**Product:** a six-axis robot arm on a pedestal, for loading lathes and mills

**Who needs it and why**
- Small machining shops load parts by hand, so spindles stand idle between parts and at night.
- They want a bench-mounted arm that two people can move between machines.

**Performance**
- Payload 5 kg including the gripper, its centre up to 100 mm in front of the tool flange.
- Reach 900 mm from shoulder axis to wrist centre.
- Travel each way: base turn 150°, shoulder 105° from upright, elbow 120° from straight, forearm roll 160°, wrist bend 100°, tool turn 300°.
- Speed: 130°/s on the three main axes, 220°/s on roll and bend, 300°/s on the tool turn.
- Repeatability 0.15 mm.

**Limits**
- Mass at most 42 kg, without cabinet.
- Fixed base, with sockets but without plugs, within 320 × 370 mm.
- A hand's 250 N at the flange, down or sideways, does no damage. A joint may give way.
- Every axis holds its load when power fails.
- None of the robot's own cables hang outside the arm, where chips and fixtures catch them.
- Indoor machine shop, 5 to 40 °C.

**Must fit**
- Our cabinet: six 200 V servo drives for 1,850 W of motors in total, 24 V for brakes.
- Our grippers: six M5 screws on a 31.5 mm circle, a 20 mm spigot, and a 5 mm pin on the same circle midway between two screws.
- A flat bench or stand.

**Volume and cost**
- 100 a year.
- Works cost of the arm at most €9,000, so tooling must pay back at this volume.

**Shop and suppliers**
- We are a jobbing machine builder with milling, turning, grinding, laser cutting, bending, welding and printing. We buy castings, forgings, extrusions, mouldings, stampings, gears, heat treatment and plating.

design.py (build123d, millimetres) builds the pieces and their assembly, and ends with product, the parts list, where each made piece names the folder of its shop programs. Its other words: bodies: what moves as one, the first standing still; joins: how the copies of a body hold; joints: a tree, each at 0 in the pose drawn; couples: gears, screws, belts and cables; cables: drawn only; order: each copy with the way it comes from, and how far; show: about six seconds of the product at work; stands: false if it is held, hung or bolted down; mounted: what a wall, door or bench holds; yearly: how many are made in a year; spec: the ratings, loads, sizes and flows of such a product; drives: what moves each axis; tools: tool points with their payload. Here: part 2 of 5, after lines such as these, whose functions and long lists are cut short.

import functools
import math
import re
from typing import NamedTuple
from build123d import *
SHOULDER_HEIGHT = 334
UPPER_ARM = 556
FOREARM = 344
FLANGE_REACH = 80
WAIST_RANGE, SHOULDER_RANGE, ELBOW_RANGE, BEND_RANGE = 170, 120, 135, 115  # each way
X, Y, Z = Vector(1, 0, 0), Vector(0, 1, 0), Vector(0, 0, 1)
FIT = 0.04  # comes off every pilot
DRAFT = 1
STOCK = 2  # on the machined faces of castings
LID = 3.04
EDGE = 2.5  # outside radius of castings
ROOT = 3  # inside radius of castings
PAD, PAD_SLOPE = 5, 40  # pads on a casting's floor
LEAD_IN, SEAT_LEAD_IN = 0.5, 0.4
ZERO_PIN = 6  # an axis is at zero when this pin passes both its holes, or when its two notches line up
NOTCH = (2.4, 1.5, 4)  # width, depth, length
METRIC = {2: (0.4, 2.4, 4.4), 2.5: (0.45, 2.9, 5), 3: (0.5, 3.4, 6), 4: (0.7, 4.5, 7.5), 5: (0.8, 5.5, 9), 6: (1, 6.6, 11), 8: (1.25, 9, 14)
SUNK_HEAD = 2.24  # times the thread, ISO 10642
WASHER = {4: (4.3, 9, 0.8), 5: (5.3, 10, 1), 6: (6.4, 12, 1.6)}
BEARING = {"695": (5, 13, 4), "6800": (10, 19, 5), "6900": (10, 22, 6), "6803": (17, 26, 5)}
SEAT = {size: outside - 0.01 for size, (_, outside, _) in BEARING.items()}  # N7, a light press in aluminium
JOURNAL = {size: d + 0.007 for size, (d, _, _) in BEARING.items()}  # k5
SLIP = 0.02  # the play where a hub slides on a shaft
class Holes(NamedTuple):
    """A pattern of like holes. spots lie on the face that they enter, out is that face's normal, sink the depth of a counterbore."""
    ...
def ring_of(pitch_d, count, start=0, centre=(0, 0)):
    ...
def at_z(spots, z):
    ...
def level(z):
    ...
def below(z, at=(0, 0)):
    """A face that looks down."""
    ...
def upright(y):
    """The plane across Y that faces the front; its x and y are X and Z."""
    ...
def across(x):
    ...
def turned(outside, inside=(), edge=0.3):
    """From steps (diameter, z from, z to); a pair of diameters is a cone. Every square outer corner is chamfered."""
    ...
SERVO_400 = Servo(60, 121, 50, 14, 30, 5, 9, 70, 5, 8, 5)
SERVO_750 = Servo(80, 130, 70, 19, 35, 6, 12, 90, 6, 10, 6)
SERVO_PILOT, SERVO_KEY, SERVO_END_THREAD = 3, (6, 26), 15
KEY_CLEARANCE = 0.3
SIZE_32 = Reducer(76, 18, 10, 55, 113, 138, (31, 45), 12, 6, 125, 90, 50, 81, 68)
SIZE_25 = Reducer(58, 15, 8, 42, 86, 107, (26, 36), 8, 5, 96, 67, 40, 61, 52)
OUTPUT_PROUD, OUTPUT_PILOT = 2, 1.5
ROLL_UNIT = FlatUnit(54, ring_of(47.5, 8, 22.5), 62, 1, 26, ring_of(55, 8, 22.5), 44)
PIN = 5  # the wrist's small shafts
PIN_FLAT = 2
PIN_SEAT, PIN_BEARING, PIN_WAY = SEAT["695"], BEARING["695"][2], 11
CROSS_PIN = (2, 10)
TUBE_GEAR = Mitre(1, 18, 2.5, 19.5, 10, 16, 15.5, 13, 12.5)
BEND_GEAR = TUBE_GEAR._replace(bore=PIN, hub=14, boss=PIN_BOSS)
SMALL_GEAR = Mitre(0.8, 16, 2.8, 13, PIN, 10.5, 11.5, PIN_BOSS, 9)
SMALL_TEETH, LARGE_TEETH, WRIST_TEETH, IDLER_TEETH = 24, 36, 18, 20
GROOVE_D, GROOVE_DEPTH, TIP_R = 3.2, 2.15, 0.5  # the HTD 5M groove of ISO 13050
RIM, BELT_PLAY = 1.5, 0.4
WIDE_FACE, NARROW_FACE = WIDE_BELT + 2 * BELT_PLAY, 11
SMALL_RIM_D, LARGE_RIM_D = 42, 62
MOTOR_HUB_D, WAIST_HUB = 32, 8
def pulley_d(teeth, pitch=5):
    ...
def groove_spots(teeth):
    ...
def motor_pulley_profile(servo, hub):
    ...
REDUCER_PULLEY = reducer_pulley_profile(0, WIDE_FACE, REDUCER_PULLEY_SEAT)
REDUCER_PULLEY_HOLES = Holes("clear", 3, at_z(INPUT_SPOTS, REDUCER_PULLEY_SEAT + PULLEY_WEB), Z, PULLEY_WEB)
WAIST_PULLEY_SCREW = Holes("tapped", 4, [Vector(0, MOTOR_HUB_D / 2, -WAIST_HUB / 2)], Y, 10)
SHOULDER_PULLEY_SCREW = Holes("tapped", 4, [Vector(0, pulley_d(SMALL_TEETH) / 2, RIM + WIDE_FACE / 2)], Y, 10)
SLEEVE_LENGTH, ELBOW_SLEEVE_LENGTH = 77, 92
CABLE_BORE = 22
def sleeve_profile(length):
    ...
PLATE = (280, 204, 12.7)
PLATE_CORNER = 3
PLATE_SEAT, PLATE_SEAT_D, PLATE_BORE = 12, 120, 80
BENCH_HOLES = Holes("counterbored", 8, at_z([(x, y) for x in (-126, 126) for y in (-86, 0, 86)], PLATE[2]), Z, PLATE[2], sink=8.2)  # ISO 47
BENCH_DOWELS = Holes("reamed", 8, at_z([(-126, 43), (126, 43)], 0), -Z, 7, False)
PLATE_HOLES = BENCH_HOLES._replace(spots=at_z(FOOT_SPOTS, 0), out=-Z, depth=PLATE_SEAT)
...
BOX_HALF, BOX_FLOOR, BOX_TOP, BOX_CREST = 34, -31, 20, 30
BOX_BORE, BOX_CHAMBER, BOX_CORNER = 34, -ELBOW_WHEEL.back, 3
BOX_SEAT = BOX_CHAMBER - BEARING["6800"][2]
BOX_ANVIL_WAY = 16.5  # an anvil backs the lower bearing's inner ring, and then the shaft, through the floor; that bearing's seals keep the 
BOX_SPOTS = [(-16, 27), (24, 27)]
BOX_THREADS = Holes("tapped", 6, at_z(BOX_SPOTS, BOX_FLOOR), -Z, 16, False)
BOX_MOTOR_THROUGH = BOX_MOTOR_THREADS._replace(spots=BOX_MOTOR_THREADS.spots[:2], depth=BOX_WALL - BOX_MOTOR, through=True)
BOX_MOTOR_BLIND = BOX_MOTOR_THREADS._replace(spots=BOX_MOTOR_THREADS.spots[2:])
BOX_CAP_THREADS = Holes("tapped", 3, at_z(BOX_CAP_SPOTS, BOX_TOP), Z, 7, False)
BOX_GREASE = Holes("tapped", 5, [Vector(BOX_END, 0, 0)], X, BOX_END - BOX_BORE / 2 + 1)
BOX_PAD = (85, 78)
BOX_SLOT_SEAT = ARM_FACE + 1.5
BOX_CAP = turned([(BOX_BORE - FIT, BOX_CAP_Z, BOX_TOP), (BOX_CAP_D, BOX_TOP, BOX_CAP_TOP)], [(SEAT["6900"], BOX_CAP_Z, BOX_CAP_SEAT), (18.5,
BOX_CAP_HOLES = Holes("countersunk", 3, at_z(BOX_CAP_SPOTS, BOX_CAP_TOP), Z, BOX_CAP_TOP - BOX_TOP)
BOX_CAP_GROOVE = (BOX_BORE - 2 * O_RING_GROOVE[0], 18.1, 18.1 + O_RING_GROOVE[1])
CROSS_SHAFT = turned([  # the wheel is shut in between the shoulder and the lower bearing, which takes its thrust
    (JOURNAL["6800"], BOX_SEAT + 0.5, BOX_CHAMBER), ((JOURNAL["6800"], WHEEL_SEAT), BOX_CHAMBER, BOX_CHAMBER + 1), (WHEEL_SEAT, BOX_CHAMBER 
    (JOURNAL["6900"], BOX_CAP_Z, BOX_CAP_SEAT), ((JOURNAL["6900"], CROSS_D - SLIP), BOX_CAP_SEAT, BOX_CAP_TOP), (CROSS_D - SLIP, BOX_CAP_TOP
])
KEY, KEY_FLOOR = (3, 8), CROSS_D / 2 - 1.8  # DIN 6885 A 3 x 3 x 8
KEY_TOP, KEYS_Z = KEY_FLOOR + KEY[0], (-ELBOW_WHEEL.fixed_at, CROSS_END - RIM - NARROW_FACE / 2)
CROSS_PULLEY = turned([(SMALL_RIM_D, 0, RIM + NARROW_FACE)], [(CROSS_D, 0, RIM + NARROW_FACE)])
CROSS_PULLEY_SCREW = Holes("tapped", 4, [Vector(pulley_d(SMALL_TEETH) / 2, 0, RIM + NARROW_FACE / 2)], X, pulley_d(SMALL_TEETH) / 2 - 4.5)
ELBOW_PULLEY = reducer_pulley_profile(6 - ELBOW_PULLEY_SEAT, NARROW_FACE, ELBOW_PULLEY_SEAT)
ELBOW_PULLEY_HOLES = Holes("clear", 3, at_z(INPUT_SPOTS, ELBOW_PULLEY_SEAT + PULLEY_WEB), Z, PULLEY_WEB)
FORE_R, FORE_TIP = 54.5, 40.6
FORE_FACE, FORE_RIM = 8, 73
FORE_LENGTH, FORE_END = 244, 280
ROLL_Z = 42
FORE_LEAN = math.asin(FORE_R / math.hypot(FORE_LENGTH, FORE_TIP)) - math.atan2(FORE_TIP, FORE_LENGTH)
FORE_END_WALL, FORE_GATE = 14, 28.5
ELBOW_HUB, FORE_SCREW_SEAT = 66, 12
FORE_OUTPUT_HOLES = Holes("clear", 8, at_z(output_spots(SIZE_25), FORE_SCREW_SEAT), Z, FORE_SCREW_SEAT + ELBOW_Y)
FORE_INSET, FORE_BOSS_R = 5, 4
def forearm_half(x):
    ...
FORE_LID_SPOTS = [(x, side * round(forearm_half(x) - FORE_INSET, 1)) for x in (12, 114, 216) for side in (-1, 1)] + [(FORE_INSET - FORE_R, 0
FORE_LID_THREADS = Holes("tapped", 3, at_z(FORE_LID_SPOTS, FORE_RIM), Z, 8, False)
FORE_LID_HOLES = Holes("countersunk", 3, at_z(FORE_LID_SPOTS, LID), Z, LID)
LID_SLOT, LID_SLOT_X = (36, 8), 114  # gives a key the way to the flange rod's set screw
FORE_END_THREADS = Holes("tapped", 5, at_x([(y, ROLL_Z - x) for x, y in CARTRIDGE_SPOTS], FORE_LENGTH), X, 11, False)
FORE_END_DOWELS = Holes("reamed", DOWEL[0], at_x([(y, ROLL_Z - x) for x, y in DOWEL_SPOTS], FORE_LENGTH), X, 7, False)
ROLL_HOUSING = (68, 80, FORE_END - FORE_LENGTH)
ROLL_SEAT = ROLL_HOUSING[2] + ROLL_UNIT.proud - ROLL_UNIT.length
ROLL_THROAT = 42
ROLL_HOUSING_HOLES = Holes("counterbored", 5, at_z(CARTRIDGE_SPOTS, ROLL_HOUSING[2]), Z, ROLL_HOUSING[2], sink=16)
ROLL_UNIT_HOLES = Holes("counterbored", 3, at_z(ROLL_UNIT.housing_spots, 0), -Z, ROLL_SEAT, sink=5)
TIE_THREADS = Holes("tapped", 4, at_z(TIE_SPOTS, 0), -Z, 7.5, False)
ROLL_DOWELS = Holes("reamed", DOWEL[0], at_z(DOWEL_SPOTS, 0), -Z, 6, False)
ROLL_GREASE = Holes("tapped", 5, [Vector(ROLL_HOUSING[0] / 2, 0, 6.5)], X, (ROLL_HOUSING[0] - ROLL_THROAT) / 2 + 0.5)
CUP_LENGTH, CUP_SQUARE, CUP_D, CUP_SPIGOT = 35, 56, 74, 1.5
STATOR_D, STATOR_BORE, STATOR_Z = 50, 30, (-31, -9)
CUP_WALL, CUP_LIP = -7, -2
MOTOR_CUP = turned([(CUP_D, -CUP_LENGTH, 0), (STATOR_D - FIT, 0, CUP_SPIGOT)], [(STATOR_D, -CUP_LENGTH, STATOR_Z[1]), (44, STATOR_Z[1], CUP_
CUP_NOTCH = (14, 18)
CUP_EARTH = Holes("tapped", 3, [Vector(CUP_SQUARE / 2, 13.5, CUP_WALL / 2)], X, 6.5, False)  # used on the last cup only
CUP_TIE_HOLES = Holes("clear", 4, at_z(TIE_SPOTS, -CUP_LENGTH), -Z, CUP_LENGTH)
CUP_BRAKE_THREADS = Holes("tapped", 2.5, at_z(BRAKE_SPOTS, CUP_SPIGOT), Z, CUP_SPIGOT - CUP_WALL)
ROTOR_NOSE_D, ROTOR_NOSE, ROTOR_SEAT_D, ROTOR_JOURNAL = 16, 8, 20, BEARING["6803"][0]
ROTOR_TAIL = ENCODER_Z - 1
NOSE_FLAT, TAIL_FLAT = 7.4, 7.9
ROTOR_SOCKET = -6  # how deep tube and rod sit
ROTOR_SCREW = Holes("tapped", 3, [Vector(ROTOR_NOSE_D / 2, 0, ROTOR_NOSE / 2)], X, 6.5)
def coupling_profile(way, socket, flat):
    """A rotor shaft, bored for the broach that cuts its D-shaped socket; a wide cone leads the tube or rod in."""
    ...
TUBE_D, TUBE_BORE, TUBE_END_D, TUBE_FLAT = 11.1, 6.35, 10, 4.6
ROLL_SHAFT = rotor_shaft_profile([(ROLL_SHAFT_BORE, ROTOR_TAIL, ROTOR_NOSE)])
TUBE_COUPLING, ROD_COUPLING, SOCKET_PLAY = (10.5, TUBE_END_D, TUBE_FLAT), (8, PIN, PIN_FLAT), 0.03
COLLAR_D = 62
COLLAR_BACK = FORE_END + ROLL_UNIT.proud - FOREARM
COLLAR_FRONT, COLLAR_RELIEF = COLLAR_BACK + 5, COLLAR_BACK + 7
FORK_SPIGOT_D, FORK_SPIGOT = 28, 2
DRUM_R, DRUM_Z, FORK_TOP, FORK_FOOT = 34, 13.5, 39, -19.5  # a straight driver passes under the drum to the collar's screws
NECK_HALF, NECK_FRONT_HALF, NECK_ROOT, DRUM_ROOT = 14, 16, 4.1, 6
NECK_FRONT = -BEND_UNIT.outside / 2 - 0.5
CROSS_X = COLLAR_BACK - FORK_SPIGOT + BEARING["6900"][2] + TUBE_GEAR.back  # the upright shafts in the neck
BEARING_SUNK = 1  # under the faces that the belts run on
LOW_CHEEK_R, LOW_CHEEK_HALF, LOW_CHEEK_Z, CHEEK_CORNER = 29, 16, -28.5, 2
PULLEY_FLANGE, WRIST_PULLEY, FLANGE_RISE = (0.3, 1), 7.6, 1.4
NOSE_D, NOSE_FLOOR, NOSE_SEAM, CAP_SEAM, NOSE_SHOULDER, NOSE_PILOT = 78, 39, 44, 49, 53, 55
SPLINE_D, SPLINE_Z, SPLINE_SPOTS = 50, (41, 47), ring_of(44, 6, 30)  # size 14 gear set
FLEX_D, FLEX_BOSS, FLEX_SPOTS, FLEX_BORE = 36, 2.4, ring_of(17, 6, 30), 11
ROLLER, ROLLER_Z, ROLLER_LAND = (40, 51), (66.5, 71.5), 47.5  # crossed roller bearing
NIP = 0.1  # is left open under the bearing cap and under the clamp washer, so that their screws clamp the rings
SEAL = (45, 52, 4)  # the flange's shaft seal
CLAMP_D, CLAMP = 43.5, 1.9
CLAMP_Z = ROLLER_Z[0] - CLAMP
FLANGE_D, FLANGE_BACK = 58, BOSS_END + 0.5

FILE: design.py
FLANGE_RECESS = (20, 3)  # as in ISO 9409-1-31.5
TOOL_CIRCLE, FLANGE_ZERO = 31.5, 240
TOOL_FLANGE = turned(
    [(FLEX_BORE - FIT, CLAMP_Z - FLEX_BOSS, ROLLER_Z[0] + NIP), (ROLLER[0] + 0.01, ROLLER_Z[0] + NIP, ROLLER_Z[1]), ((CLAMP_D, SEAL[0]), ROLLER_Z[1], ROLLER_Z[1] + 2), (SEAL[0], ROLLER_Z[1] + 2, FLANGE_BACK), (FLANGE_D, FLANGE_BACK, FLANGE_REACH)],
    [(0, CLAMP_Z - FLEX_BOSS, FLANGE_REACH - FLANGE_RECESS[1]), (FLANGE_RECESS[0], FLANGE_REACH - FLANGE_RECESS[1], FLANGE_REACH)],
    LEAD_IN,
)
TOOL_THREADS = Holes("tapped", 5, at_z(ring_of(TOOL_CIRCLE, 6, 30), FLANGE_REACH), Z, 9, False)
TOOL_PIN_HOLE = Holes("reamed", 5, at_z(ring_of(TOOL_CIRCLE, 1, FLANGE_ZERO), FLANGE_REACH), Z, 6, False)
FLANGE_CUP_THREADS = Holes("tapped", 4, at_z(FLEX_SPOTS, ROLLER_Z[0] + NIP), -Z, 7, False)
WAVE_HUB_D, WAVE_HUB_END = 13, 52
WAVE_SCREW_Z = (SPLINE_Z[1] + WAVE_HUB_END) / 2


# Small shafts and the nested pair: z runs from the gears' apex toward the far end
class Spindle(NamedTuple):
    """A length of ground bar, with a gear pinned to one end and a flat for a D-shaped bore at the other."""

    start: float
    end: float
    flat_from: float
    pinned_at: float

    @property
    def profile(self):
        return turned([(PIN, self.start, self.end)])

    @property
    def pin_hole(self):
        return Holes("reamed", CROSS_PIN[0], [Vector(PIN / 2, 0, self.pinned_at)], X, PIN)


PIN_START, TUBE_START = 5, 8
UPPER_SHAFT = Spindle(TUBE_START, FORK_TOP + WRIST_PULLEY, FORK_TOP - BEARING_SUNK, BEND_GEAR.fixed_at)
WRIST_SHAFT = Spindle(PIN_START, WRIST_PULLEY - LOW_CHEEK_Z, -LOW_CHEEK_Z - BEARING_SUNK, SMALL_GEAR.fixed_at)
INPUT_SHAFT = Spindle(PIN_START, WAVE_HUB_END, NOSE_FLOOR, SMALL_GEAR.fixed_at)
APEX_X = FOREARM + CROSS_X
MOTOR_X = [FORE_LENGTH - 2 * CUP_LENGTH * k for k in range(3)]  # roll, bend, flange
COUPLED = ROTOR_NOSE - ROTOR_SOCKET + 0.5
TUBE_SHOULDER, TUBE_END = TUBE_GEAR.back + BEARING["6900"][2], APEX_X - MOTOR_X[1] - ROTOR_SOCKET
TUBE_NOSE = [(TUBE_END_D - SLIP, TUBE_START, TUBE_GEAR.back - 1), ((TUBE_END_D - SLIP, JOURNAL["6900"]), TUBE_GEAR.back - 1, TUBE_GEAR.back + 0.5), (JOURNAL["6900"], TUBE_GEAR.back + 0.5, TUBE_SHOULDER)]
BEND_TUBE = turned(TUBE_NOSE + [(TUBE_D, TUBE_SHOULDER, TUBE_END - COUPLED), (TUBE_END_D - SLIP, TUBE_END - COUPLED, TUBE_END)], [(TUBE_BORE, TUBE_START, TUBE_END)])
TUBE_FLATS = [(TUBE_START, TUBE_GEAR.back), (TUBE_END - COUPLED + 0.3, TUBE_END)]
ROD_END = APEX_X - MOTOR_X[2] - ROTOR_SOCKET
FLANGE_ROD = Spindle(-SMALL_GEAR.back - PIN_BEARING, ROD_END, ROD_END - COUPLED, -SMALL_GEAR.fixed_at)  # its gear lies beyond the apex, against the bearing that sets the mesh


# ================================================================ Sketches and features that many pieces use
def polygon(points):
    with BuildSketch() as sketch:
        Polygon(*points, align=None)
    face = sketch.sketch.face()
    return face if face.normal_at().Z > 0 else -face


def section(profile):
    return Plane.XZ * polygon(profile.outside + profile.inside[::-1])


def discs(d, spots=((0, 0),)):
    with BuildSketch() as sketch:
        with Locations(*spots):
            Circle(d / 2)
    return sketch.sketch


def oblong(width, height, radius=0, centre=(0, 0)):
    with BuildSketch() as sketch:
        with Locations(centre):
            RectangleRounded(width, height, radius) if radius else Rectangle(width, height)
    return sketch.sketch


def span(u0, u1, v0, v1, radius=0):
    return oblong(abs(u1 - u0), abs(v1 - v0), radius, ((u0 + u1) / 2, (v0 + v1) / 2))


def slots(travel, width, spots=((0, 0),), angle=0):
    with BuildSketch() as sketch:
        with Locations(*spots):
            SlotCenterToCenter(travel, width, rotation=angle)
    return sketch.sketch


def d_bore(d, flat):
    """A round with a flat toward +x."""
    with BuildSketch() as sketch:
        Circle(d / 2)
        with Locations((flat + d / 2, 0)):
            Rectangle(d, d, mode=Mode.SUBTRACT)
    return sketch.sketch


def hexagon(across_flats):
    with BuildSketch() as sketch:
        RegularPolygon(across_flats / 2, 6, major_radius=False)
    return sketch.sketch


def wrap(circles, grow=0):
    """What a taut band encloses round circles (centre, radius), listed anticlockwise."""
    rounds = [(Vector(centre), radius + grow) for centre, radius in circles]
    pairs = list(zip(rounds, rounds[1:] + rounds[:1]))
    normals = [(b - a).normalized().rotate(Axis.Z, -math.degrees(math.acos((ra - rb) / (b - a).length))) for (a, ra), (b, rb) in pairs]
    with BuildSketch() as hull:
        with BuildLine():
            for ((a, ra), (b, rb)), come, go in zip(pairs, normals[-1:] + normals, normals):
                sweep = math.degrees(math.atan2(come.cross(go).Z, come.dot(go))) % 360
                ThreePointArc(a + come * ra, a + come.rotate(Axis.Z, sweep / 2) * ra, a + go * ra)
                Line(a + go * ra, b + go * rb)
        make_face()
    return hull.sketch


def rim_slot(radius, angle, width, reach=4):
    """A slot that runs outward; its round end is centred on that radius."""
    return slots(reach, width, ring_of(2 * radius + reach, 1, angle), angle)


def zero_notch(radius, angle):
    width, depth, _ = NOTCH
    return rim_slot(radius - depth + width / 2, angle, width)


def near(shapes, *spots):
    """Of a sketch's corners, those that lie nearest to the spots."""
    return [shapes.sort_by_distance(spot)[0] for spot in spots]


def facing(spots, out):
    return [Plane(spot, z_dir=out).location for spot in spots]


def drill(*patterns):
    """Cuts hole patterns in the piece being built."""
    for holes in patterns:
        with Locations(*facing(holes.spots, holes.out)):
            blade = dict(align=(Align.CENTER, Align.CENTER, Align.MAX), mode=Mode.SUBTRACT)
            Cylinder(holes.drill / 2, holes.drill_depth, **blade)
            if holes.kind == "tapped":
                Cylinder(holes.size / 2, holes.depth, **blade)
            elif holes.kind == "counterbored":
                Cylinder(METRIC[holes.size][2] / 2, holes.sink, **blade)
            elif holes.kind == "countersunk":
                Cone(holes.drill / 2, SUNK_HEAD * holes.size / 2, (SUNK_HEAD * holes.size - holes.drill) / 2, **blade)


def bore(face, d, depth, lead_in=LEAD_IN, at=(0, 0)):
    """A flat-bottomed bore, sunk into the face, with its lead-in."""
    mouth = [(d / 2, -lead_in), (d / 2 + lead_in, 0)] if lead_in else [(d / 2, 0)]
    place = face.location * Pos(*at)
    revolve(place * (Plane.XZ * polygon([(0, 0), (0, -depth), (d / 2, -depth), *mouth])), Axis(place.position, face.z_dir), mode=Mode.SUBTRACT)


def band(d0, d1, z0, z1):
    """The section of a plain ring, for a groove."""
    return Plane.XZ * span(d0 / 2, d1 / 2, z0, z1)


def flats(height, spans):
    """Flats toward +x on a shaft along z."""
    for z0, z1 in spans:
        extrude(level(z0) * span(height, height + 5, -10, 10), z1 - z0, mode=Mode.SUBTRACT)


def keyway(width, to):
    """The section of a hub's DIN 6885 keyway, toward +x."""
    return span(0, to + KEY_CLEARANCE, -width / 2, width / 2)


def bosses(spots, radius, way):
    """Lid screw bosses, each drawn out toward its wall; way gives that direction at a spot."""
    with BuildSketch() as sketch:
        for spot in spots:
            out = Vector(way(*spot)).normalized()
            with Locations(Vector(spot) + out * radius):
                SlotCenterToCenter(2 * radius, 2 * radius, rotation=math.degrees(math.atan2(out.Y, out.X)))
    return sketch.sketch


# ================================================================ Base
def plate_outline():
    (x, y), (length, width, _) = SOCKET_BOX_AT, SOCKET_BOX
    with BuildSketch() as outline:
        Rectangle(*PLATE[:2])
        add(span(x - length / 2 - TONGUE_RIM, x + length / 2 + TONGUE_RIM, 0, y + width / 2 + TONGUE_RIM))
        fillet(outline.vertices(), PLATE_CORNER)
    return outline.sketch


def channel_plan():
    with BuildSketch() as plan:
        for (x0, y0), (x1, y1) in zip(CHANNEL, CHANNEL[1:]):
            with Locations(((x0 + x1) / 2, (y0 + y1) / 2)):
                SlotCenterToCenter(math.hypot(x1 - x0, y1 - y0), CHANNEL_WIDTH, rotation=math.degrees(math.atan2(y1 - y0, x1 - x0)))
        fillet(near(plan.vertices(), *[(x + side * CHANNEL_WIDTH / 2, y) for (x, y), side in zip(CHANNEL[1:3], (1, -1))]), CHANNEL_BEND)
    return plan.sketch


def loom_cover_outline(grow=0, centre=(0, 0)):
    return oblong(LOOM_COVER[0] + 2 * grow, LOOM_COVER[1] + 2 * grow, 6 + grow, centre)


def make_base_plate():
    with BuildPart() as plate:
        extrude(plate_outline(), PLATE[2])
        bore(level(PLATE[2]), PLATE_SEAT_D, PLATE[2] - PLATE_SEAT, 0)
        bore(level(PLATE_SEAT), PLATE_BORE, PLATE_SEAT)
        extrude(channel_plan(), CHANNEL_DEPTH, mode=Mode.SUBTRACT)
        extrude(oblong(*LOOM_WINDOW), PLATE[2], mode=Mode.SUBTRACT)
        extrude(loom_cover_outline(0.3, LOOM_COVER_AT), LOOM_COVER_SINK, mode=Mode.SUBTRACT)
        drill(BENCH_HOLES, BENCH_DOWELS, PLATE_HOLES, PLATE_ZERO, STOP_PIN_HOLE, SOCKET_BOX_THREADS, EARTH_THREAD, LOOM_COVER_THREADS)
    return plate.part


def make_loom_cover():
    with BuildPart() as cover:
        extrude(loom_cover_outline(), LOOM_COVER[2])
        drill(LOOM_COVER_HOLES)
    return cover.part


def socket_holes():
    return [discs(thread + 0.3, [(x, SOCKET_BOX[2] / 2)]) for thread, x, _ in (POWER_SOCKET, SIGNAL_SOCKET)]


def socket_box_outline(inset=0):
    return oblong(SOCKET_BOX[0] - 2 * inset, SOCKET_BOX[1] - 2 * inset, SOCKET_BOX_CORNER - inset)


def make_socket_box():
    _, width, height = SOCKET_BOX
    with BuildPart() as box:
        extrude(socket_box_outline(), height)
        extrude(socket_box_outline(SOCKET_BOX_WALL), height, mode=Mode.SUBTRACT)
        for hole in socket_holes():
            extrude(upright(width / 2) * hole, SOCKET_BOX_WALL, mode=Mode.SUBTRACT)
    return box.part


def make_socket_box_lid():
    with BuildPart() as lid:
        extrude(socket_box_outline(), LID)
        drill(SOCKET_LID_HOLES)
    return lid.part


def make_waist_foot():
    with BuildPart() as foot:
        revolve(section(FOOT))
        drill(FOOT_OUTPUT_HOLES, FOOT_PLATE_HOLES)
    return foot.part


def buffer_outline():
    return oblong(*BUFFER[:2], 3)


def buffer_pocket():
    return oblong(DOG[0] + 2 * BUFFER_SPRING[1], DOG[1], 3)


def buffer_slot():
    return oblong(DOG_TOOTH[0] + DOG[0], DOG_TOOTH[1] + 1, 3)


def make_buffer_housing():
    with BuildPart() as housing:
        extrude(buffer_outline(), -BUFFER[2])
        extrude(buffer_pocket(), BUFFER_FLOOR - BUFFER[2], mode=Mode.SUBTRACT)
        extrude(buffer_slot(), -BUFFER[2], mode=Mode.SUBTRACT)
        drill(BUFFER_THREADS)
    return housing.part


def dog_outline():
    return oblong(DOG[0], DOG[1] - DOG_PLAY, 2)


def dog_tooth():
    return oblong(*DOG_TOOTH[:2], 2)


def make_stop_dog():
    with BuildPart() as dog:
        extrude(dog_outline(), DOG[2] - DOG_PLAY)
        extrude(dog_tooth(), -DOG_TOOTH[2])
    return dog.part


def deck_outline(grow=0):
    return oblong(DECK[0] + 2 * grow, DECK[1] + 2 * grow, DECK_CORNER + grow)


def make_deck():
    with BuildPart() as deck:
        extrude(deck_outline(), -DECK[2])
        bore(Plane.XY, SIZE_32.spigot, DECK[2])
        for spot in DECK_BUSH_SPOTS:
            bore(Plane.XY, DECK_BUSH[0], BUSH_SEAT, SEAT_LEAD_IN, spot)
        drill(DECK_HOLES, DECK_STAND_HOLES, DECK_THREADS, DECK_BUFFER_HOLES, DECK_ZERO)
    return deck.part


def stand_outline():
    return oblong(*STAND[:2], 2)


def make_motor_stand():
    with BuildPart() as stand:
        extrude(stand_outline(), STAND[2])
        drill(STAND_TOP_HOLES, STAND_FOOT_HOLES)
    return stand.part


def waist_motor_plate_outline():
    half, (end, middle) = SERVO_400.frame / 2, WAIST_SLOTS[1]
    with BuildSketch() as outline:
        Polygon((-half, -half), (end + 10, -half), (end + 10, middle + 12), (half, half), (-half, half), align=None)
        fillet(outline.vertices(), 4)
    return outline.sketch


def waist_slots():
    return slots(SLOT_TRAVEL, METRIC[6][1], WAIST_SLOTS, math.degrees(math.atan2(WAIST_MOTOR[1], WAIST_MOTOR[0])))


def make_waist_motor_plate():
    with BuildPart() as plate:
        extrude(waist_motor_plate_outline(), WAIST_MOTOR_PLATE)
        extrude(waist_slots(), WAIST_MOTOR_PLATE, mode=Mode.SUBTRACT)
        bore(level(WAIST_MOTOR_PLATE), SERVO_400.pilot, WAIST_MOTOR_PLATE)
        drill(WAIST_MOTOR_THREADS)
    return plate.part


@functools.cache
def toothed_outline(teeth):
    radius = pulley_d(teeth) / 2
    with BuildSketch() as outline:
        Circle(radius)
        with Locations(*groove_spots(teeth)):
            Circle(GROOVE_D / 2, mode=Mode.SUBTRACT)
        fillet([corner for corner in outline.vertices() if Vector(corner).length > radius - 0.01], TIP_R)
    return outline.sketch


def cut_teeth(teeth, face):
    """Cuts a pulley's blank above its rim down to the teeth."""
    extrude(level(RIM) * discs(LARGE_RIM_D + 2).cut(toothed_outline(teeth)), face, mode=Mode.SUBTRACT)


@functools.cache
def make_reducer_pulley():
    with BuildPart() as pulley:
        revolve(section(REDUCER_PULLEY))
        cut_teeth(LARGE_TEETH, WIDE_FACE)
        drill(REDUCER_PULLEY_HOLES)
    return pulley.part


def motor_pulley(servo, hub, set_screw):
    with BuildPart() as pulley:
        revolve(section(motor_pulley_profile(servo, hub)))
        cut_teeth(SMALL_TEETH, WIDE_FACE)
        extrude(level(-hub) * keyway(servo.key, servo.key_to), hub + RIM + WIDE_FACE, mode=Mode.SUBTRACT)
        drill(set_screw)
    return pulley.part


def make_waist_pulley():
    return motor_pulley(SERVO_400, WAIST_HUB, WAIST_PULLEY_SCREW)


def make_shoulder_pulley():
    return motor_pulley(SERVO_750, SHOULDER_HUB_LENGTH, SHOULDER_PULLEY_SCREW)


@functools.cache
def make_cable_sleeve():
    with BuildPart() as sleeve:
        revolve(section(sleeve_profile(SLEEVE_LENGTH)))
    return sleeve.part


# ================================================================ Pedestal
def pedestal_outline(inset=0, foot=SKIRT_Z):
    """Seen from the front: sides that lean in to the round cheek."""
    radius, half = CHEEK_R - inset, pedestal_half(foot) - inset / math.cos(SIDE_LEAN)
    touch = (radius * math.cos(SIDE_LEAN), SHOULDER_HEIGHT - radius * math.sin(SIDE_LEAN))
    with BuildSketch() as outline:
        with BuildLine():
            Polyline((-touch[0], touch[1]), (-half, foot), (half, foot), touch)
            ThreePointArc(touch, (0, SHOULDER_HEIGHT + radius), (-touch[0], touch[1]))
        make_face()
    return outline.sketch


def pedestal_form(inset, foot, cheek_back, back, radius):
    """Cheek and box, drawn from the parting toward the back."""
    parting, top = FRONT - STOCK, STEP_Z - inset
    side = lambda z: pedestal_half(z) - inset / math.cos(SIDE_LEAN)
    box = polygon([(-side(foot), foot), (side(foot), foot), (side(top), top), (-side(top), top)])
    with BuildPart() as form:
        extrude(-(upright(parting) * pedestal_outline(inset, foot).face()), cheek_back - parting, taper=DRAFT)
        extrude(-(upright(parting) * box), back - parting, taper=DRAFT)
        sharp = [edge for edge in form.edges() if edge.center().Y > parting + 1 and edge.center().Z > foot + 10]
        fillet([edge for edge in sharp if not (abs(edge.center().Z - SHOULDER_HEIGHT) < 10 and abs(edge.tangent_at(0.5).Y) > 0.9)], radius)
    return form.part


def step_relief(side):
    """What comes off a corner of the step, so that the arm clears it while it squeezes its pad."""
    spots = [beside_arm(STOP_SQUEEZED, along, aside) for aside, alongs in ((ARM_R - 1, RELIEF_ALONG), (ARM_R - 15, RELIEF_ALONG[::-1])) for along in alongs]
    return polygon([(side * x, z) for x, z in spots])


@functools.cache
def pedestal_skin():
    with BuildPart() as skin:
        add(pedestal_form(0, SKIRT_Z - 5.5, CHEEK_BACK, BACK, EDGE))
        extrude(-(upright(SHOULDER_SEAT + STOCK) * discs(SHOULDER_POCKET - 2 * STOCK, [(0, SHOULDER_HEIGHT)]).face()), CHEEK_BACK - SHOULDER_SEAT, taper=-2 * DRAFT, mode=Mode.SUBTRACT)
        for side in (-1, 1):
            extrude(-(upright(RELIEF_Y) * step_relief(side)), BACK, taper=-DRAFT, mode=Mode.SUBTRACT)
    return skin.part


@functools.cache
def pedestal_room():
    """What the core keeps free; it runs out through the open foot"""
    with BuildPart() as room:
        add(pedestal_form(WALL, SKIRT_Z - 30, CHEEK_BACK - WALL - 1, BACK - WALL - 1, ROOT))
        extrude(upright(CHEEK_BACK) * discs(2 * CHEEK_R, [(0, SHOULDER_HEIGHT)]), CHEEK_BACK - SHOULDER_SEAT + SHOULDER_WALL, mode=Mode.SUBTRACT)
        for x in HANGER_X:
            extrude(upright(CHEEK_BACK) * span(x - HANGER_RIB / 2, x + HANGER_RIB / 2, STEP_Z - WALL, SHOULDER_HEIGHT - 40, 5), CHEEK_BACK - SHOULDER_MOTOR_Y + STOCK, mode=Mode.SUBTRACT)
        extrude(upright(FRONT + BOSS_LENGTH) * bosses(COVER_SIDE_SPOTS, BOSS_R, lambda x, z: (x, 0)), BOSS_LENGTH + STOCK, mode=Mode.SUBTRACT)
        extrude(upright(SHOULDER_SEAT) * bosses(COVER_CROWN_SPOTS, BOSS_R, lambda x, z: (x, z - SHOULDER_HEIGHT)), SHOULDER_SEAT - FRONT + STOCK, mode=Mode.SUBTRACT)
        for x, y in DECK_SPOTS:
            extrude(level(DECK_TOP - STOCK) * span(x - math.copysign(DECK_BOSS_INSET, x), 2 * x, y - math.copysign(DECK_BOSS_INSET, y), 2 * y, DECK_BOSS_INSET), DECK_BOSS + STOCK, mode=Mode.SUBTRACT)
        extrude(upright(CHEEK_BACK) * discs(3 * ZERO_PIN, [(0, SHOULDER_HEIGHT - SHOULDER_ZERO_R)]), CHEEK_BACK - SHOULDER_MOTOR_Y + STOCK, mode=Mode.SUBTRACT)
        extrude(level(STEP_Z) * span(-STOP[0] / 2 - 10, STOP[0] / 2 + 10, BACK - STOP_SEAT - 5, BACK + 6, 6), -STOP_SLAB, mode=Mode.SUBTRACT)
        extrude(level(STEP_Z) * oblong(2 * STOP_PITCH + 14, 24, 6, (0, STOP_SCREW_Y + 5)), -STOP_BOSS, mode=Mode.SUBTRACT)
        extrude(upright(BACK) * oblong(*HATCH_WINDOW, HATCH_CORNER, HATCH_AT), 2 * WALL)
        extrude(upright(SHOULDER_SEAT + STOCK) * discs(SIZE_32.pilot - 2 * STOCK - 1, [(0, SHOULDER_HEIGHT)]), SHOULDER_WALL + 2 * STOCK)
    return room.part


def hanger_pad():
    return span(HANGER_X[0] - 16, HANGER_X[1] + 14, STEP_Z - 22, HANGER_TOP + 2.5, 8.5)


def hatch_outline(grow=0, centre=(0, 0)):
    return oblong(HATCH[0] + 2 * grow, HATCH[1] + 2 * grow, HATCH_CORNER + grow, centre)


def stop_seat():
    return span(-STOP[0] / 2 - 10, STOP[0] / 2 + 10, STOP_Z, STOP_Z + 20, 8.5)


def bush_slot(grow=0):
    line = Vector(DECK_BUSH_SPOTS[0]) - Vector(DECK_BUSH_SPOTS[1])
    return slots(BUSH_SLOT, DECK_BUSH[0] + 2 * grow, DECK_BUSH_SPOTS[1:], math.degrees(math.atan2(line.Y, line.X)))


def make_pedestal():
    axis = (0, SHOULDER_HEIGHT)
    with BuildPart() as pedestal:
        add(pedestal_skin())
        add(pedestal_room(), mode=Mode.SUBTRACT)
        split(bisect_by=upright(FRONT), keep=Keep.BOTTOM)
        split(bisect_by=level(SKIRT_Z), keep=Keep.TOP)
        extrude(level(DECK_TOP) * deck_outline(0.5), -2 * STOCK, mode=Mode.SUBTRACT)
        extrude(upright(SHOULDER_SEAT) * discs(SHOULDER_POCKET, [axis]), SHOULDER_SEAT - CHEEK_BACK, mode=Mode.SUBTRACT)
        bore(Plane((0, SHOULDER_SEAT, SHOULDER_HEIGHT), z_dir=Y), SIZE_32.pilot, SHOULDER_WALL)
        extrude(upright(SHOULDER_MOTOR_Y) * hanger_pad(), 12, mode=Mode.SUBTRACT)
        extrude(upright(HATCH_SEAT) * hatch_outline(0.5, HATCH_AT), -1, mode=Mode.SUBTRACT)
        extrude(upright(BACK) * stop_seat(), STOP_SEAT, mode=Mode.SUBTRACT)
        bore(below(DECK_TOP, DECK_BUSH_SPOTS[0]), DECK_BUSH[0], BUSH_SEAT, SEAT_LEAD_IN)
        extrude(level(DECK_TOP) * bush_slot(), BUSH_SEAT, mode=Mode.SUBTRACT)
        extrude(level(DECK_TOP) * bush_slot(SEAT_LEAD_IN), SEAT_LEAD_IN, taper=45, mode=Mode.SUBTRACT)
        drill(COVER_THREADS, DECK_BOSS_THREADS, SHOULDER_THREADS, HANGER_THREADS, HATCH_THREADS, STOP_THREADS, CHEEK_ZERO)
    return pedestal.part


def make_pedestal_cover():
    with BuildPart() as cover:
        extrude(pedestal_outline(), LID)
        chamfer(cover.edges().group_by(Axis.Z)[-1], COVER_EDGE)
        drill(COVER_HOLES)
    return cover.part


def shoulder_motor_plate_outline():
    half, top = SERVO_750.frame / 2, HANGER_TOP - SHOULDER_MOTOR[1]
    left, right = HANGER_SLOTS[0][0] - 10, HANGER_SLOTS[-1][0] + 10
    with BuildSketch() as outline:
        Polygon((-half, -half), (half, -half), (half, half), (right, top), (left, top), (-half, half), align=None)
        fillet(outline.vertices(), 4)
    return outline.sketch


def hanger_slots():
    return slots(SLOT_TRAVEL, METRIC[5][1], HANGER_SLOTS, 90)


def make_shoulder_motor_plate():
    with BuildPart() as plate:
        extrude(shoulder_motor_plate_outline(), SHOULDER_MOTOR_PLATE)
        extrude(hanger_slots(), SHOULDER_MOTOR_PLATE, mode=Mode.SUBTRACT)
        bore(Plane.YX, SERVO_750.pilot, SHOULDER_MOTOR_PLATE)
        drill(SHOULDER_MOTOR_THREADS)
    return plate.part


def make_hatch():
    with BuildPart() as hatch:
        extrude(hatch_outline(), LID)
        extrude(discs(STANDOFF_D, BOARD_SPOTS), LID, mode=Mode.SUBTRACT)
        drill(HATCH_HOLES)
    return hatch.part


def make_encoder_board():
    with BuildPart() as board:
        extrude(oblong(*BOARD[:2]), BOARD[2])
        extrude(discs(BOARD_HOLE, BOARD_SPOTS), BOARD[2], mode=Mode.SUBTRACT)
        extrude(Pos(*HOLDER_AT) * discs(HOLDER_PEG, HOLDER_PEGS), BOARD[2], mode=Mode.SUBTRACT)
    return board.part


def stop_outline():
    half = [(STOP_END[0], 0), (STOP_END[0], STOP_END[1] - STOP_Z), (STOP_CROWN[0], STOP[2])]
    return polygon(half + [(-x, z) for x, z in half[::-1]])


def make_shoulder_stop():
    with BuildPart() as stop:
        extrude(Plane.XZ * stop_outline(), STOP[1] / 2, both=True)
        drill(STOP_HOLES)
    return stop.part


# ================================================================ Upper arm
def arm_outline(inset=0):
    return slots(UPPER_ARM + ARM_TAIL + ARM_HEAD, 2 * (ARM_R - inset), [((UPPER_ARM + ARM_HEAD - ARM_TAIL) / 2, 0)])


def arm_form(inset, radius):
    """The tub, drawn from the parting at its rim; a ramp leads from its thick half to its thin one."""
    parting = ARM_RIM + STOCK
    ramp = polygon([(RAMP[0], ARM_FACE + inset), (RAMP[1], ARM_THIN_FACE + inset), (2 * UPPER_ARM, ARM_THIN_FACE + inset), (2 * UPPER_ARM, 0), (RAMP[0], 0)])
    with BuildPart() as form:
        extrude(-(level(parting) * arm_outline(inset).face()), parting - ARM_FACE - inset, taper=DRAFT)
        extrude(Plane.XZ * ramp, 2 * ARM_R, both=True, mode=Mode.SUBTRACT)
        floor = [edge for edge in form.edges() if edge.bounding_box().max.Z < ARM_THIN_FACE + inset + 1]
        fillet([edge for edge in floor if edge.geom_type == GeomType.CIRCLE or abs(edge.tangent_at(0.5).Y) < 0.5], radius)
    return form.part


def cast_hub(d, root, end):
    """The section of a drafted hub that hangs from z = root down to end, with the radius at its root."""
    with BuildSketch() as hub:
        lean = (root - end) * math.tan(math.radians(2 * DRAFT))
        Polygon((0, end), (d / 2, end), (d / 2 + lean, root), (d / 2 + lean + 2 * ROOT, root), (d / 2 + lean + 2 * ROOT, root + 1), (0, root + 1), align=None)
        fillet(near(hub.vertices(), (d / 2 + lean, root)), ROOT)
    return Plane.XZ * hub.sketch


@functools.cache
def arm_skin():
    with BuildPart() as skin:
        add(arm_form(0, EDGE))
        revolve(cast_hub(SHOULDER_HUB - 1, ARM_FACE, SHOULDER_Y - OUTPUT_PILOT - STOCK))
    return skin.part


def box_pad(grow=0):
    return oblong(BOX_PAD[0] + 2 * grow, BOX_PAD[1] + 2 * grow, 5 + grow, (MITRE_X + (BOX_MOTOR + BOX_END) / 2, 0))

@functools.cache
def arm_room():
    """What the core keeps free"""
    with BuildPart() as room:
        add(arm_form(ARM_WALL, ROOT))
        extrude(level(ARM_RIM - BOSS_LENGTH) * bosses(ARM_SHORT_BOSSES, BOSS_R, lambda x, y: (0, y)), BOSS_LENGTH + STOCK, mode=Mode.SUBTRACT)
        extrude(level(ARM_FACE) * bosses([spot for spot in ARM_LID_SPOTS if spot not in ARM_SHORT_BOSSES], BOSS_R, lambda x, y: (0, y) if y else (x, 0)), ARM_RIM, mode=Mode.SUBTRACT)
        extrude(level(SHOULDER_SCREW_SEAT + STOCK) * span(-2 * ARM_R, HUB_SLAB, -2 * ARM_R, 2 * ARM_R), -PAD, taper=-PAD_SLOPE, mode=Mode.SUBTRACT)
        extrude(level(MITRE_Z + BOX_FLOOR + STOCK) * box_pad(), -PAD, taper=-PAD_SLOPE, mode=Mode.SUBTRACT)
        extrude(slots(2 * ARM_HEAD, 2 * ARM_R, [(UPPER_ARM + ARM_HEAD, 0)]), ELBOW_SCREW_SEAT + STOCK, mode=Mode.SUBTRACT)
        extrude(discs(POST_BOSS, [POST_AT]), ELBOW_SCREW_SEAT + STOCK, mode=Mode.SUBTRACT)
        extrude(level(ARM_THIN_FACE) * discs(SIZE_25.pilot - 2 * STOCK - 1, [(UPPER_ARM, 0)]), ARM_RIM - ARM_THIN_FACE)
    return room.part


def box_slots(width):
    return slots(SLOT_TRAVEL, width, [(MITRE_X + x, y) for x, y in BOX_SPOTS])


def make_upper_arm():
    with BuildPart() as arm:
        add(arm_skin())
        add(arm_room(), mode=Mode.SUBTRACT)
        split(bisect_by=level(ARM_RIM), keep=Keep.BOTTOM)
        split(bisect_by=level(SHOULDER_Y - OUTPUT_PILOT), keep=Keep.TOP)
        bore(Plane((0, 0, SHOULDER_Y - OUTPUT_PILOT), z_dir=-Z), SIZE_32.output, OUTPUT_PILOT)
        extrude(level(SHOULDER_SCREW_SEAT) * discs(SIZE_32.output + 4), 2 * STOCK, mode=Mode.SUBTRACT)
        bore(level(SHOULDER_SCREW_SEAT), CABLE_BORE, SHOULDER_SCREW_SEAT, 0)
        extrude(level(MITRE_Z + BOX_FLOOR) * box_pad(4), 2 * STOCK, mode=Mode.SUBTRACT)
        extrude(box_slots(METRIC[6][1]), MITRE_Z, mode=Mode.SUBTRACT)
        extrude(box_slots(WASHER[6][1] + 1), BOX_SLOT_SEAT, mode=Mode.SUBTRACT)
        extrude(discs(ELBOW_POCKET, [(UPPER_ARM, 0)]), ELBOW_SEAT, mode=Mode.SUBTRACT)
        bore(Plane((UPPER_ARM, 0, ELBOW_SEAT), z_dir=-Z), SIZE_25.pilot, ELBOW_SCREW_SEAT - ELBOW_SEAT)
        extrude(level(ELBOW_SCREW_SEAT) * discs(SIZE_25.outside, [(UPPER_ARM, 0)]), 2 * STOCK, mode=Mode.SUBTRACT)
        extrude(discs(POST_D, [POST_AT]), POST_SEAT, mode=Mode.SUBTRACT)
        extrude(level(ELBOW_SCREW_SEAT) * discs(POST_D, [POST_AT]), 2 * STOCK, mode=Mode.SUBTRACT)
        drill(ARM_OUTPUT_HOLES, ARM_ELBOW_HOLES, ARM_LID_THREADS, ARM_ZERO, ARM_POST_HOLE, GUARD_THREADS)
    return arm.part


def make_upper_arm_lid():
    with BuildPart() as lid:
        extrude(arm_outline(), LID)
        extrude(discs(CAP_BORE, [(UPPER_ARM, 0)]), LID, mode=Mode.SUBTRACT)
        drill(ARM_LID_HOLES, LID_CAP_HOLES)
    return lid.part


def ring_notch():
    return zero_notch(SIZE_25.outside / 2, 90)


def make_elbow_ring():
    with BuildPart() as ring:
        revolve(section(ELBOW_RING))
        extrude(level(-RING_LENGTH) * ring_notch(), NOTCH[2], mode=Mode.SUBTRACT)
        drill(RING_THREADS)
    return ring.part


def make_elbow_stop():
    with BuildPart() as post:
        revolve(section(ELBOW_STOP))
        drill(POST_THREAD)
    return post.part


def guard_wall():
    """Open toward the belt."""
    with BuildSketch() as wall:
        add(slots(GUARD_D, 2 * (GUARD_R + GUARD_WALL), [(-GUARD_D / 2, 0)]))
        add(discs(GUARD_BOSS, GUARD_SPOTS))
        add(slots(GUARD_D, 2 * GUARD_R, [(-GUARD_D / 2, 0)]), mode=Mode.SUBTRACT)
        Circle(GUARD_D / 2, mode=Mode.INTERSECT)
    return wall.sketch


def guard_roof():
    with BuildSketch() as roof:
        Circle(GUARD_D / 2)
        Circle(CABLE_BORE / 2, mode=Mode.SUBTRACT)
        for d, spots in zip(WRIST_CABLE, GUARD_WAYS):
            add(discs(d + 0.4, spots), mode=Mode.SUBTRACT)
            for x, y in spots:
                add(rim_slot(math.hypot(x, y), math.degrees(math.atan2(y, x)), d - 0.6, 8), mode=Mode.SUBTRACT)
    return roof.sketch


def make_elbow_guard():
    with BuildPart() as guard:
        extrude(guard_wall(), GUARD_HEIGHT)
        extrude(level(GUARD_HEIGHT) * guard_roof(), -GUARD_WALL)
        extrude(level(GUARD_GRIP) * discs(GUARD_WELL, GUARD_SPOTS), GUARD_HEIGHT, mode=Mode.SUBTRACT)
        drill(GUARD_HOLES)
    return guard.part


def make_elbow_cap():
    with BuildPart() as cap:
        revolve(section(ELBOW_CAP))
        drill(CAP_THREADS)
    return cap.part


def make_elbow_sleeve():
    with BuildPart() as sleeve:
        revolve(section(sleeve_profile(ELBOW_SLEEVE_LENGTH)))
    return sleeve.part


def box_outline():
    return span(BOX_MOTOR, BOX_END, -BOX_HALF, BOX_HALF, BOX_CORNER)


def box_step():
    return span(BOX_WALL, BOX_END + 10, -BOX_HALF - 10, BOX_HALF + 10)


def make_mitre_box():
    motor_face = Plane((BOX_MOTOR, 0, 0), z_dir=-X)
    with BuildPart() as box:
        extrude(level(BOX_FLOOR) * box_outline(), BOX_CREST - BOX_FLOOR)
        extrude(level(BOX_TOP) * box_step(), BOX_CREST, mode=Mode.SUBTRACT)
        bore(level(BOX_TOP), BOX_BORE, BOX_TOP - BOX_CHAMBER)
        bore(level(BOX_CHAMBER), SEAT["6800"], BOX_CHAMBER - BOX_SEAT, SEAT_LEAD_IN)
        bore(level(BOX_SEAT), BOX_ANVIL_WAY, BOX_SEAT - BOX_FLOOR, 0)
        bore(motor_face, SERVO_400.pilot, SERVO_PILOT + 0.5)
        bore(motor_face, BOX_BORE - 1, -BOX_MOTOR, 0)
        drill(BOX_THREADS, BOX_MOTOR_THROUGH, BOX_MOTOR_BLIND, BOX_CAP_THREADS, BOX_GREASE)
    return box.part


def make_mitre_cap():
    with BuildPart() as cap:
        revolve(section(BOX_CAP))
        revolve(band(BOX_CAP_GROOVE[0], BOX_BORE, *BOX_CAP_GROOVE[1:]), mode=Mode.SUBTRACT)
        drill(BOX_CAP_HOLES)
    return cap.part


def key_outline(heights):
    return slots(KEY[1] - KEY[0], KEY[0], [(0, z) for z in heights], 90)


def make_cross_shaft():
    with BuildPart() as shaft:
        revolve(section(CROSS_SHAFT))
        extrude(across(KEY_FLOOR) * key_outline(KEYS_Z), KEY[0], mode=Mode.SUBTRACT)
    return shaft.part


def make_cross_pulley():
    with BuildPart() as pulley:
        revolve(section(CROSS_PULLEY))
        cut_teeth(SMALL_TEETH, NARROW_FACE)
        extrude(keyway(KEY[0], KEY_TOP), RIM + NARROW_FACE, mode=Mode.SUBTRACT)
        drill(CROSS_PULLEY_SCREW)
    return pulley.part


def make_elbow_pulley():
    with BuildPart() as pulley:
        revolve(section(ELBOW_PULLEY))
        cut_teeth(LARGE_TEETH, NARROW_FACE)
        drill(ELBOW_PULLEY_HOLES)
    return pulley.part


# ================================================================ Forearm
def forearm_outline(inset=0, end=FORE_LENGTH):
    radius, half = FORE_R - inset, forearm_half(end) - inset / math.cos(FORE_LEAN)
    touch = (radius * math.sin(FORE_LEAN), radius * math.cos(FORE_LEAN))
    with BuildSketch() as outline:
        with BuildLine():
            Polyline((touch[0], -touch[1]), (end, -half), (end, half), touch)
            ThreePointArc(touch, (-radius, 0), (touch[0], -touch[1]))
        make_face()
    return outline.sketch


def forearm_form(inset, end):
    """The tub, drawn from the parting at its rim."""
    parting = FORE_RIM + STOCK
    with BuildPart() as form:
        extrude(-(level(parting) * forearm_outline(inset, end).face()), parting - FORE_FACE - inset, taper=DRAFT)
    return form.part


def stop_rib():
    ((x, y),) = ring_of(2 * POST_R, 1, STOP_RIB_ANGLE)
    return slots(2 * y, STOP_RIB, [(x, 0)], 90)


@functools.cache
def forearm_skin():
    with BuildPart() as skin:
        add(forearm_form(0, FORE_LENGTH + STOCK + 1))
        fillet(skin.edges().group_by(Axis.Z)[0].filter_by(lambda edge: edge.center().X < FORE_LENGTH - 5), EDGE)
        revolve(cast_hub(ELBOW_HUB, FORE_FACE, -ELBOW_Y - OUTPUT_PILOT - STOCK))
        extrude(level(FORE_FACE - STOP_RIB_HEIGHT) * stop_rib(), STOP_RIB_HEIGHT, taper=-2 * DRAFT)
        fillet([edge for edge in skin.edges() if edge.bounding_box().size.Z < 0.01 and abs(edge.center().Z - FORE_FACE) < 0.01 and edge.distance_to(level(FORE_FACE) * stop_rib()) < 1], ROOT)
    return skin.part


@functools.cache
def forearm_room():
    """What the core keeps free"""
    with BuildPart() as room:
        add(forearm_form(ARM_WALL, FORE_LENGTH - FORE_END_WALL))
        fillet(room.edges().filter_by(lambda edge: edge.center().Z < FORE_RIM and (edge.center().Z < FORE_FACE + 2 * ARM_WALL or edge.center().X > FORE_LENGTH / 2)), ROOT)
        extrude(level(FORE_RIM - BOSS_LENGTH) * bosses(FORE_LID_SPOTS, FORE_BOSS_R, lambda x, y: (0, y) if y else (x, 0)), BOSS_LENGTH + STOCK, mode=Mode.SUBTRACT)
        extrude(discs(SIZE_25.output), FORE_SCREW_SEAT + STOCK, mode=Mode.SUBTRACT)
    return room.part


def forearm_gate():
    """The way in for the motors, through the end wall."""
    return span(FORE_LENGTH - FORE_END_WALL - 10, FORE_LENGTH + 14, -FORE_GATE, FORE_GATE, 8.5)


def forearm_notch():
    return zero_notch(FORE_R - 1.2, -90)


def make_forearm():
    with BuildPart() as forearm:
        add(forearm_skin())
        add(forearm_room(), mode=Mode.SUBTRACT)
        split(bisect_by=level(FORE_RIM), keep=Keep.BOTTOM)
        split(bisect_by=across(FORE_LENGTH), keep=Keep.BOTTOM)
        split(bisect_by=level(-ELBOW_Y - OUTPUT_PILOT), keep=Keep.TOP)
        bore(Plane((0, 0, -ELBOW_Y - OUTPUT_PILOT), z_dir=-Z), SIZE_25.output, OUTPUT_PILOT)
        extrude(level(FORE_SCREW_SEAT) * discs(SIZE_25.output + 2), 2 * STOCK, mode=Mode.SUBTRACT)
        bore(level(FORE_SCREW_SEAT), CABLE_BORE, FORE_SCREW_SEAT + ELBOW_Y, 0)
        extrude(level(ROLL_Z - FORE_GATE) * forearm_gate(), FORE_RIM, mode=Mode.SUBTRACT)
        extrude(level(FORE_FACE) * forearm_notch(), NOTCH[2], mode=Mode.SUBTRACT)
        drill(FORE_OUTPUT_HOLES, FORE_LID_THREADS, FORE_END_THREADS, FORE_END_DOWELS)
    return forearm.part


def lid_slot(grow=0):
    return slots(LID_SLOT[0] - LID_SLOT[1], LID_SLOT[1] + 2 * grow, [(LID_SLOT_X, 0)])


def make_forearm_lid():
    with BuildPart() as lid:
        extrude(forearm_outline(0, FORE_LENGTH - 0.4), LID)
        extrude(lid_slot(), LID, mode=Mode.SUBTRACT)
        drill(FORE_LID_HOLES)
    return lid.part


def roll_housing_outline():
    return oblong(*ROLL_HOUSING[:2], 1.5)


def roll_housing_notch():
    return zero_notch(ROLL_HOUSING[0] / 2, 180)


def make_roll_housing():
    with BuildPart() as housing:
        extrude(roll_housing_outline(), ROLL_HOUSING[2])
        bore(level(ROLL_HOUSING[2]), ROLL_UNIT.outside, ROLL_HOUSING[2] - ROLL_SEAT)
        bore(Plane.YX, STATOR_D, CUP_SPIGOT + 0.5)
        bore(Plane.YX, ROLL_THROAT, ROLL_SEAT, 0)
        extrude(level(ROLL_HOUSING[2]) * roll_housing_notch(), -NOTCH[2], mode=Mode.SUBTRACT)
        drill(ROLL_HOUSING_HOLES, ROLL_UNIT_HOLES, TIE_THREADS, ROLL_DOWELS, ROLL_GREASE)
    return housing.part


def cup_outline():
    with BuildSketch() as outline:
        Rectangle(CUP_SQUARE, CUP_SQUARE)
    return outline.sketch


def cup_notches():
    """Ways for the leads, and for a key to the set screws."""
    with BuildSketch() as notches:
        with PolarLocations(CUP_SQUARE / 2, 4):
            RectangleRounded(24, CUP_NOTCH[0], 6)
    return notches.sketch


@functools.cache
def make_motor_cup():
    with BuildPart() as cup:
        revolve(section(MOTOR_CUP))
        extrude(cup_outline(), 2 * CUP_LENGTH, both=True, mode=Mode.INTERSECT)
        extrude(level(-CUP_LENGTH) * cup_notches(), CUP_NOTCH[1], mode=Mode.SUBTRACT)
        drill(CUP_TIE_HOLES, CUP_BRAKE_THREADS, CUP_EARTH)
    return cup.part


TAIL_FLATS = [(ROTOR_TAIL, CUP_WALL - CUP_LENGTH - 0.5)]
NOSE_FLATS = [(0.5, ROTOR_NOSE)]


def make_roll_shaft():
    with BuildPart() as shaft:
        revolve(section(ROLL_SHAFT))
        flats(TAIL_FLAT, TAIL_FLATS)
        flats(NOSE_FLAT, NOSE_FLATS)
    return shaft.part


def coupling_socket(socket, flat):
    return d_bore(socket + SOCKET_PLAY, flat + SOCKET_PLAY / 2)


def coupling_shaft(way, socket, flat):
    with BuildPart() as shaft:
        revolve(section(coupling_profile(way, socket, flat)))
        extrude(level(ROTOR_TAIL) * coupling_socket(socket, flat), ROTOR_NOSE - ROTOR_TAIL, mode=Mode.SUBTRACT)
        flats(TAIL_FLAT, TAIL_FLATS)
        drill(ROTOR_SCREW)
    return shaft.part


def make_bend_shaft():
    return coupling_shaft(*TUBE_COUPLING)


def make_flange_shaft():
    return coupling_shaft(*ROD_COUPLING)


def make_bend_tube():
    with BuildPart() as shaft:
        revolve(section(BEND_TUBE))
        flats(TUBE_FLAT, TUBE_FLATS)
    return shaft.part


def small_shaft(sizes):
    with BuildPart() as shaft:
        revolve(section(sizes.profile))
        flats(PIN_FLAT, [(sizes.flat_from, sizes.end)])
        drill(sizes.pin_hole)
    return shaft.part


def make_flange_rod():
    return small_shaft(FLANGE_ROD)


def make_upper_shaft():
    return small_shaft(UPPER_SHAFT)


@functools.cache
def make_wrist_shaft():
    return small_shaft(WRIST_SHAFT)


def make_input_shaft():
    return small_shaft(INPUT_SHAFT)


# ================================================================ Wrist
def collar_plan():
    return span(COLLAR_BACK - FORK_SPIGOT - 0.5, COLLAR_FRONT, -COLLAR_D / 2 - 0.5, COLLAR_D / 2 + 0.5)


def collar_notch():
    return zero_notch(COLLAR_D / 2, 0)


def on_wedge(y):
    """The neck widens to the drum along the line where the nose stands at the end of its range."""
    turn = math.radians(BEND_RANGE)
    return (DRUM_R - y * math.sin(turn)) / math.cos(turn), y


def fork_plan(drum=True):
    """Seen along the bend axis: collar and neck, with the drum above or the neck's front wall below."""
    flare = on_wedge(NECK_HALF)
    half = [(COLLAR_BACK, NECK_HALF), flare] + (ring_of(2 * DRUM_R, 1, BEND_RANGE) if drum else [on_wedge(NECK_FRONT_HALF), (NECK_FRONT, NECK_FRONT_HALF)])
    with BuildSketch() as plan:
        add(collar_plan())
        add(polygon(half + [(x, -y) for x, y in half[::-1]]))
        fillet(near(plan.vertices(), (COLLAR_FRONT, NECK_HALF), (COLLAR_FRONT, -NECK_HALF)), NECK_ROOT)
        fillet(near(plan.vertices(), flare, (flare[0], -NECK_HALF)), DRUM_ROOT)
        if drum:
            Circle(DRUM_R)
        else:
            fillet(plan.vertices().group_by(Axis.X)[-1], 1)
    return plan.sketch
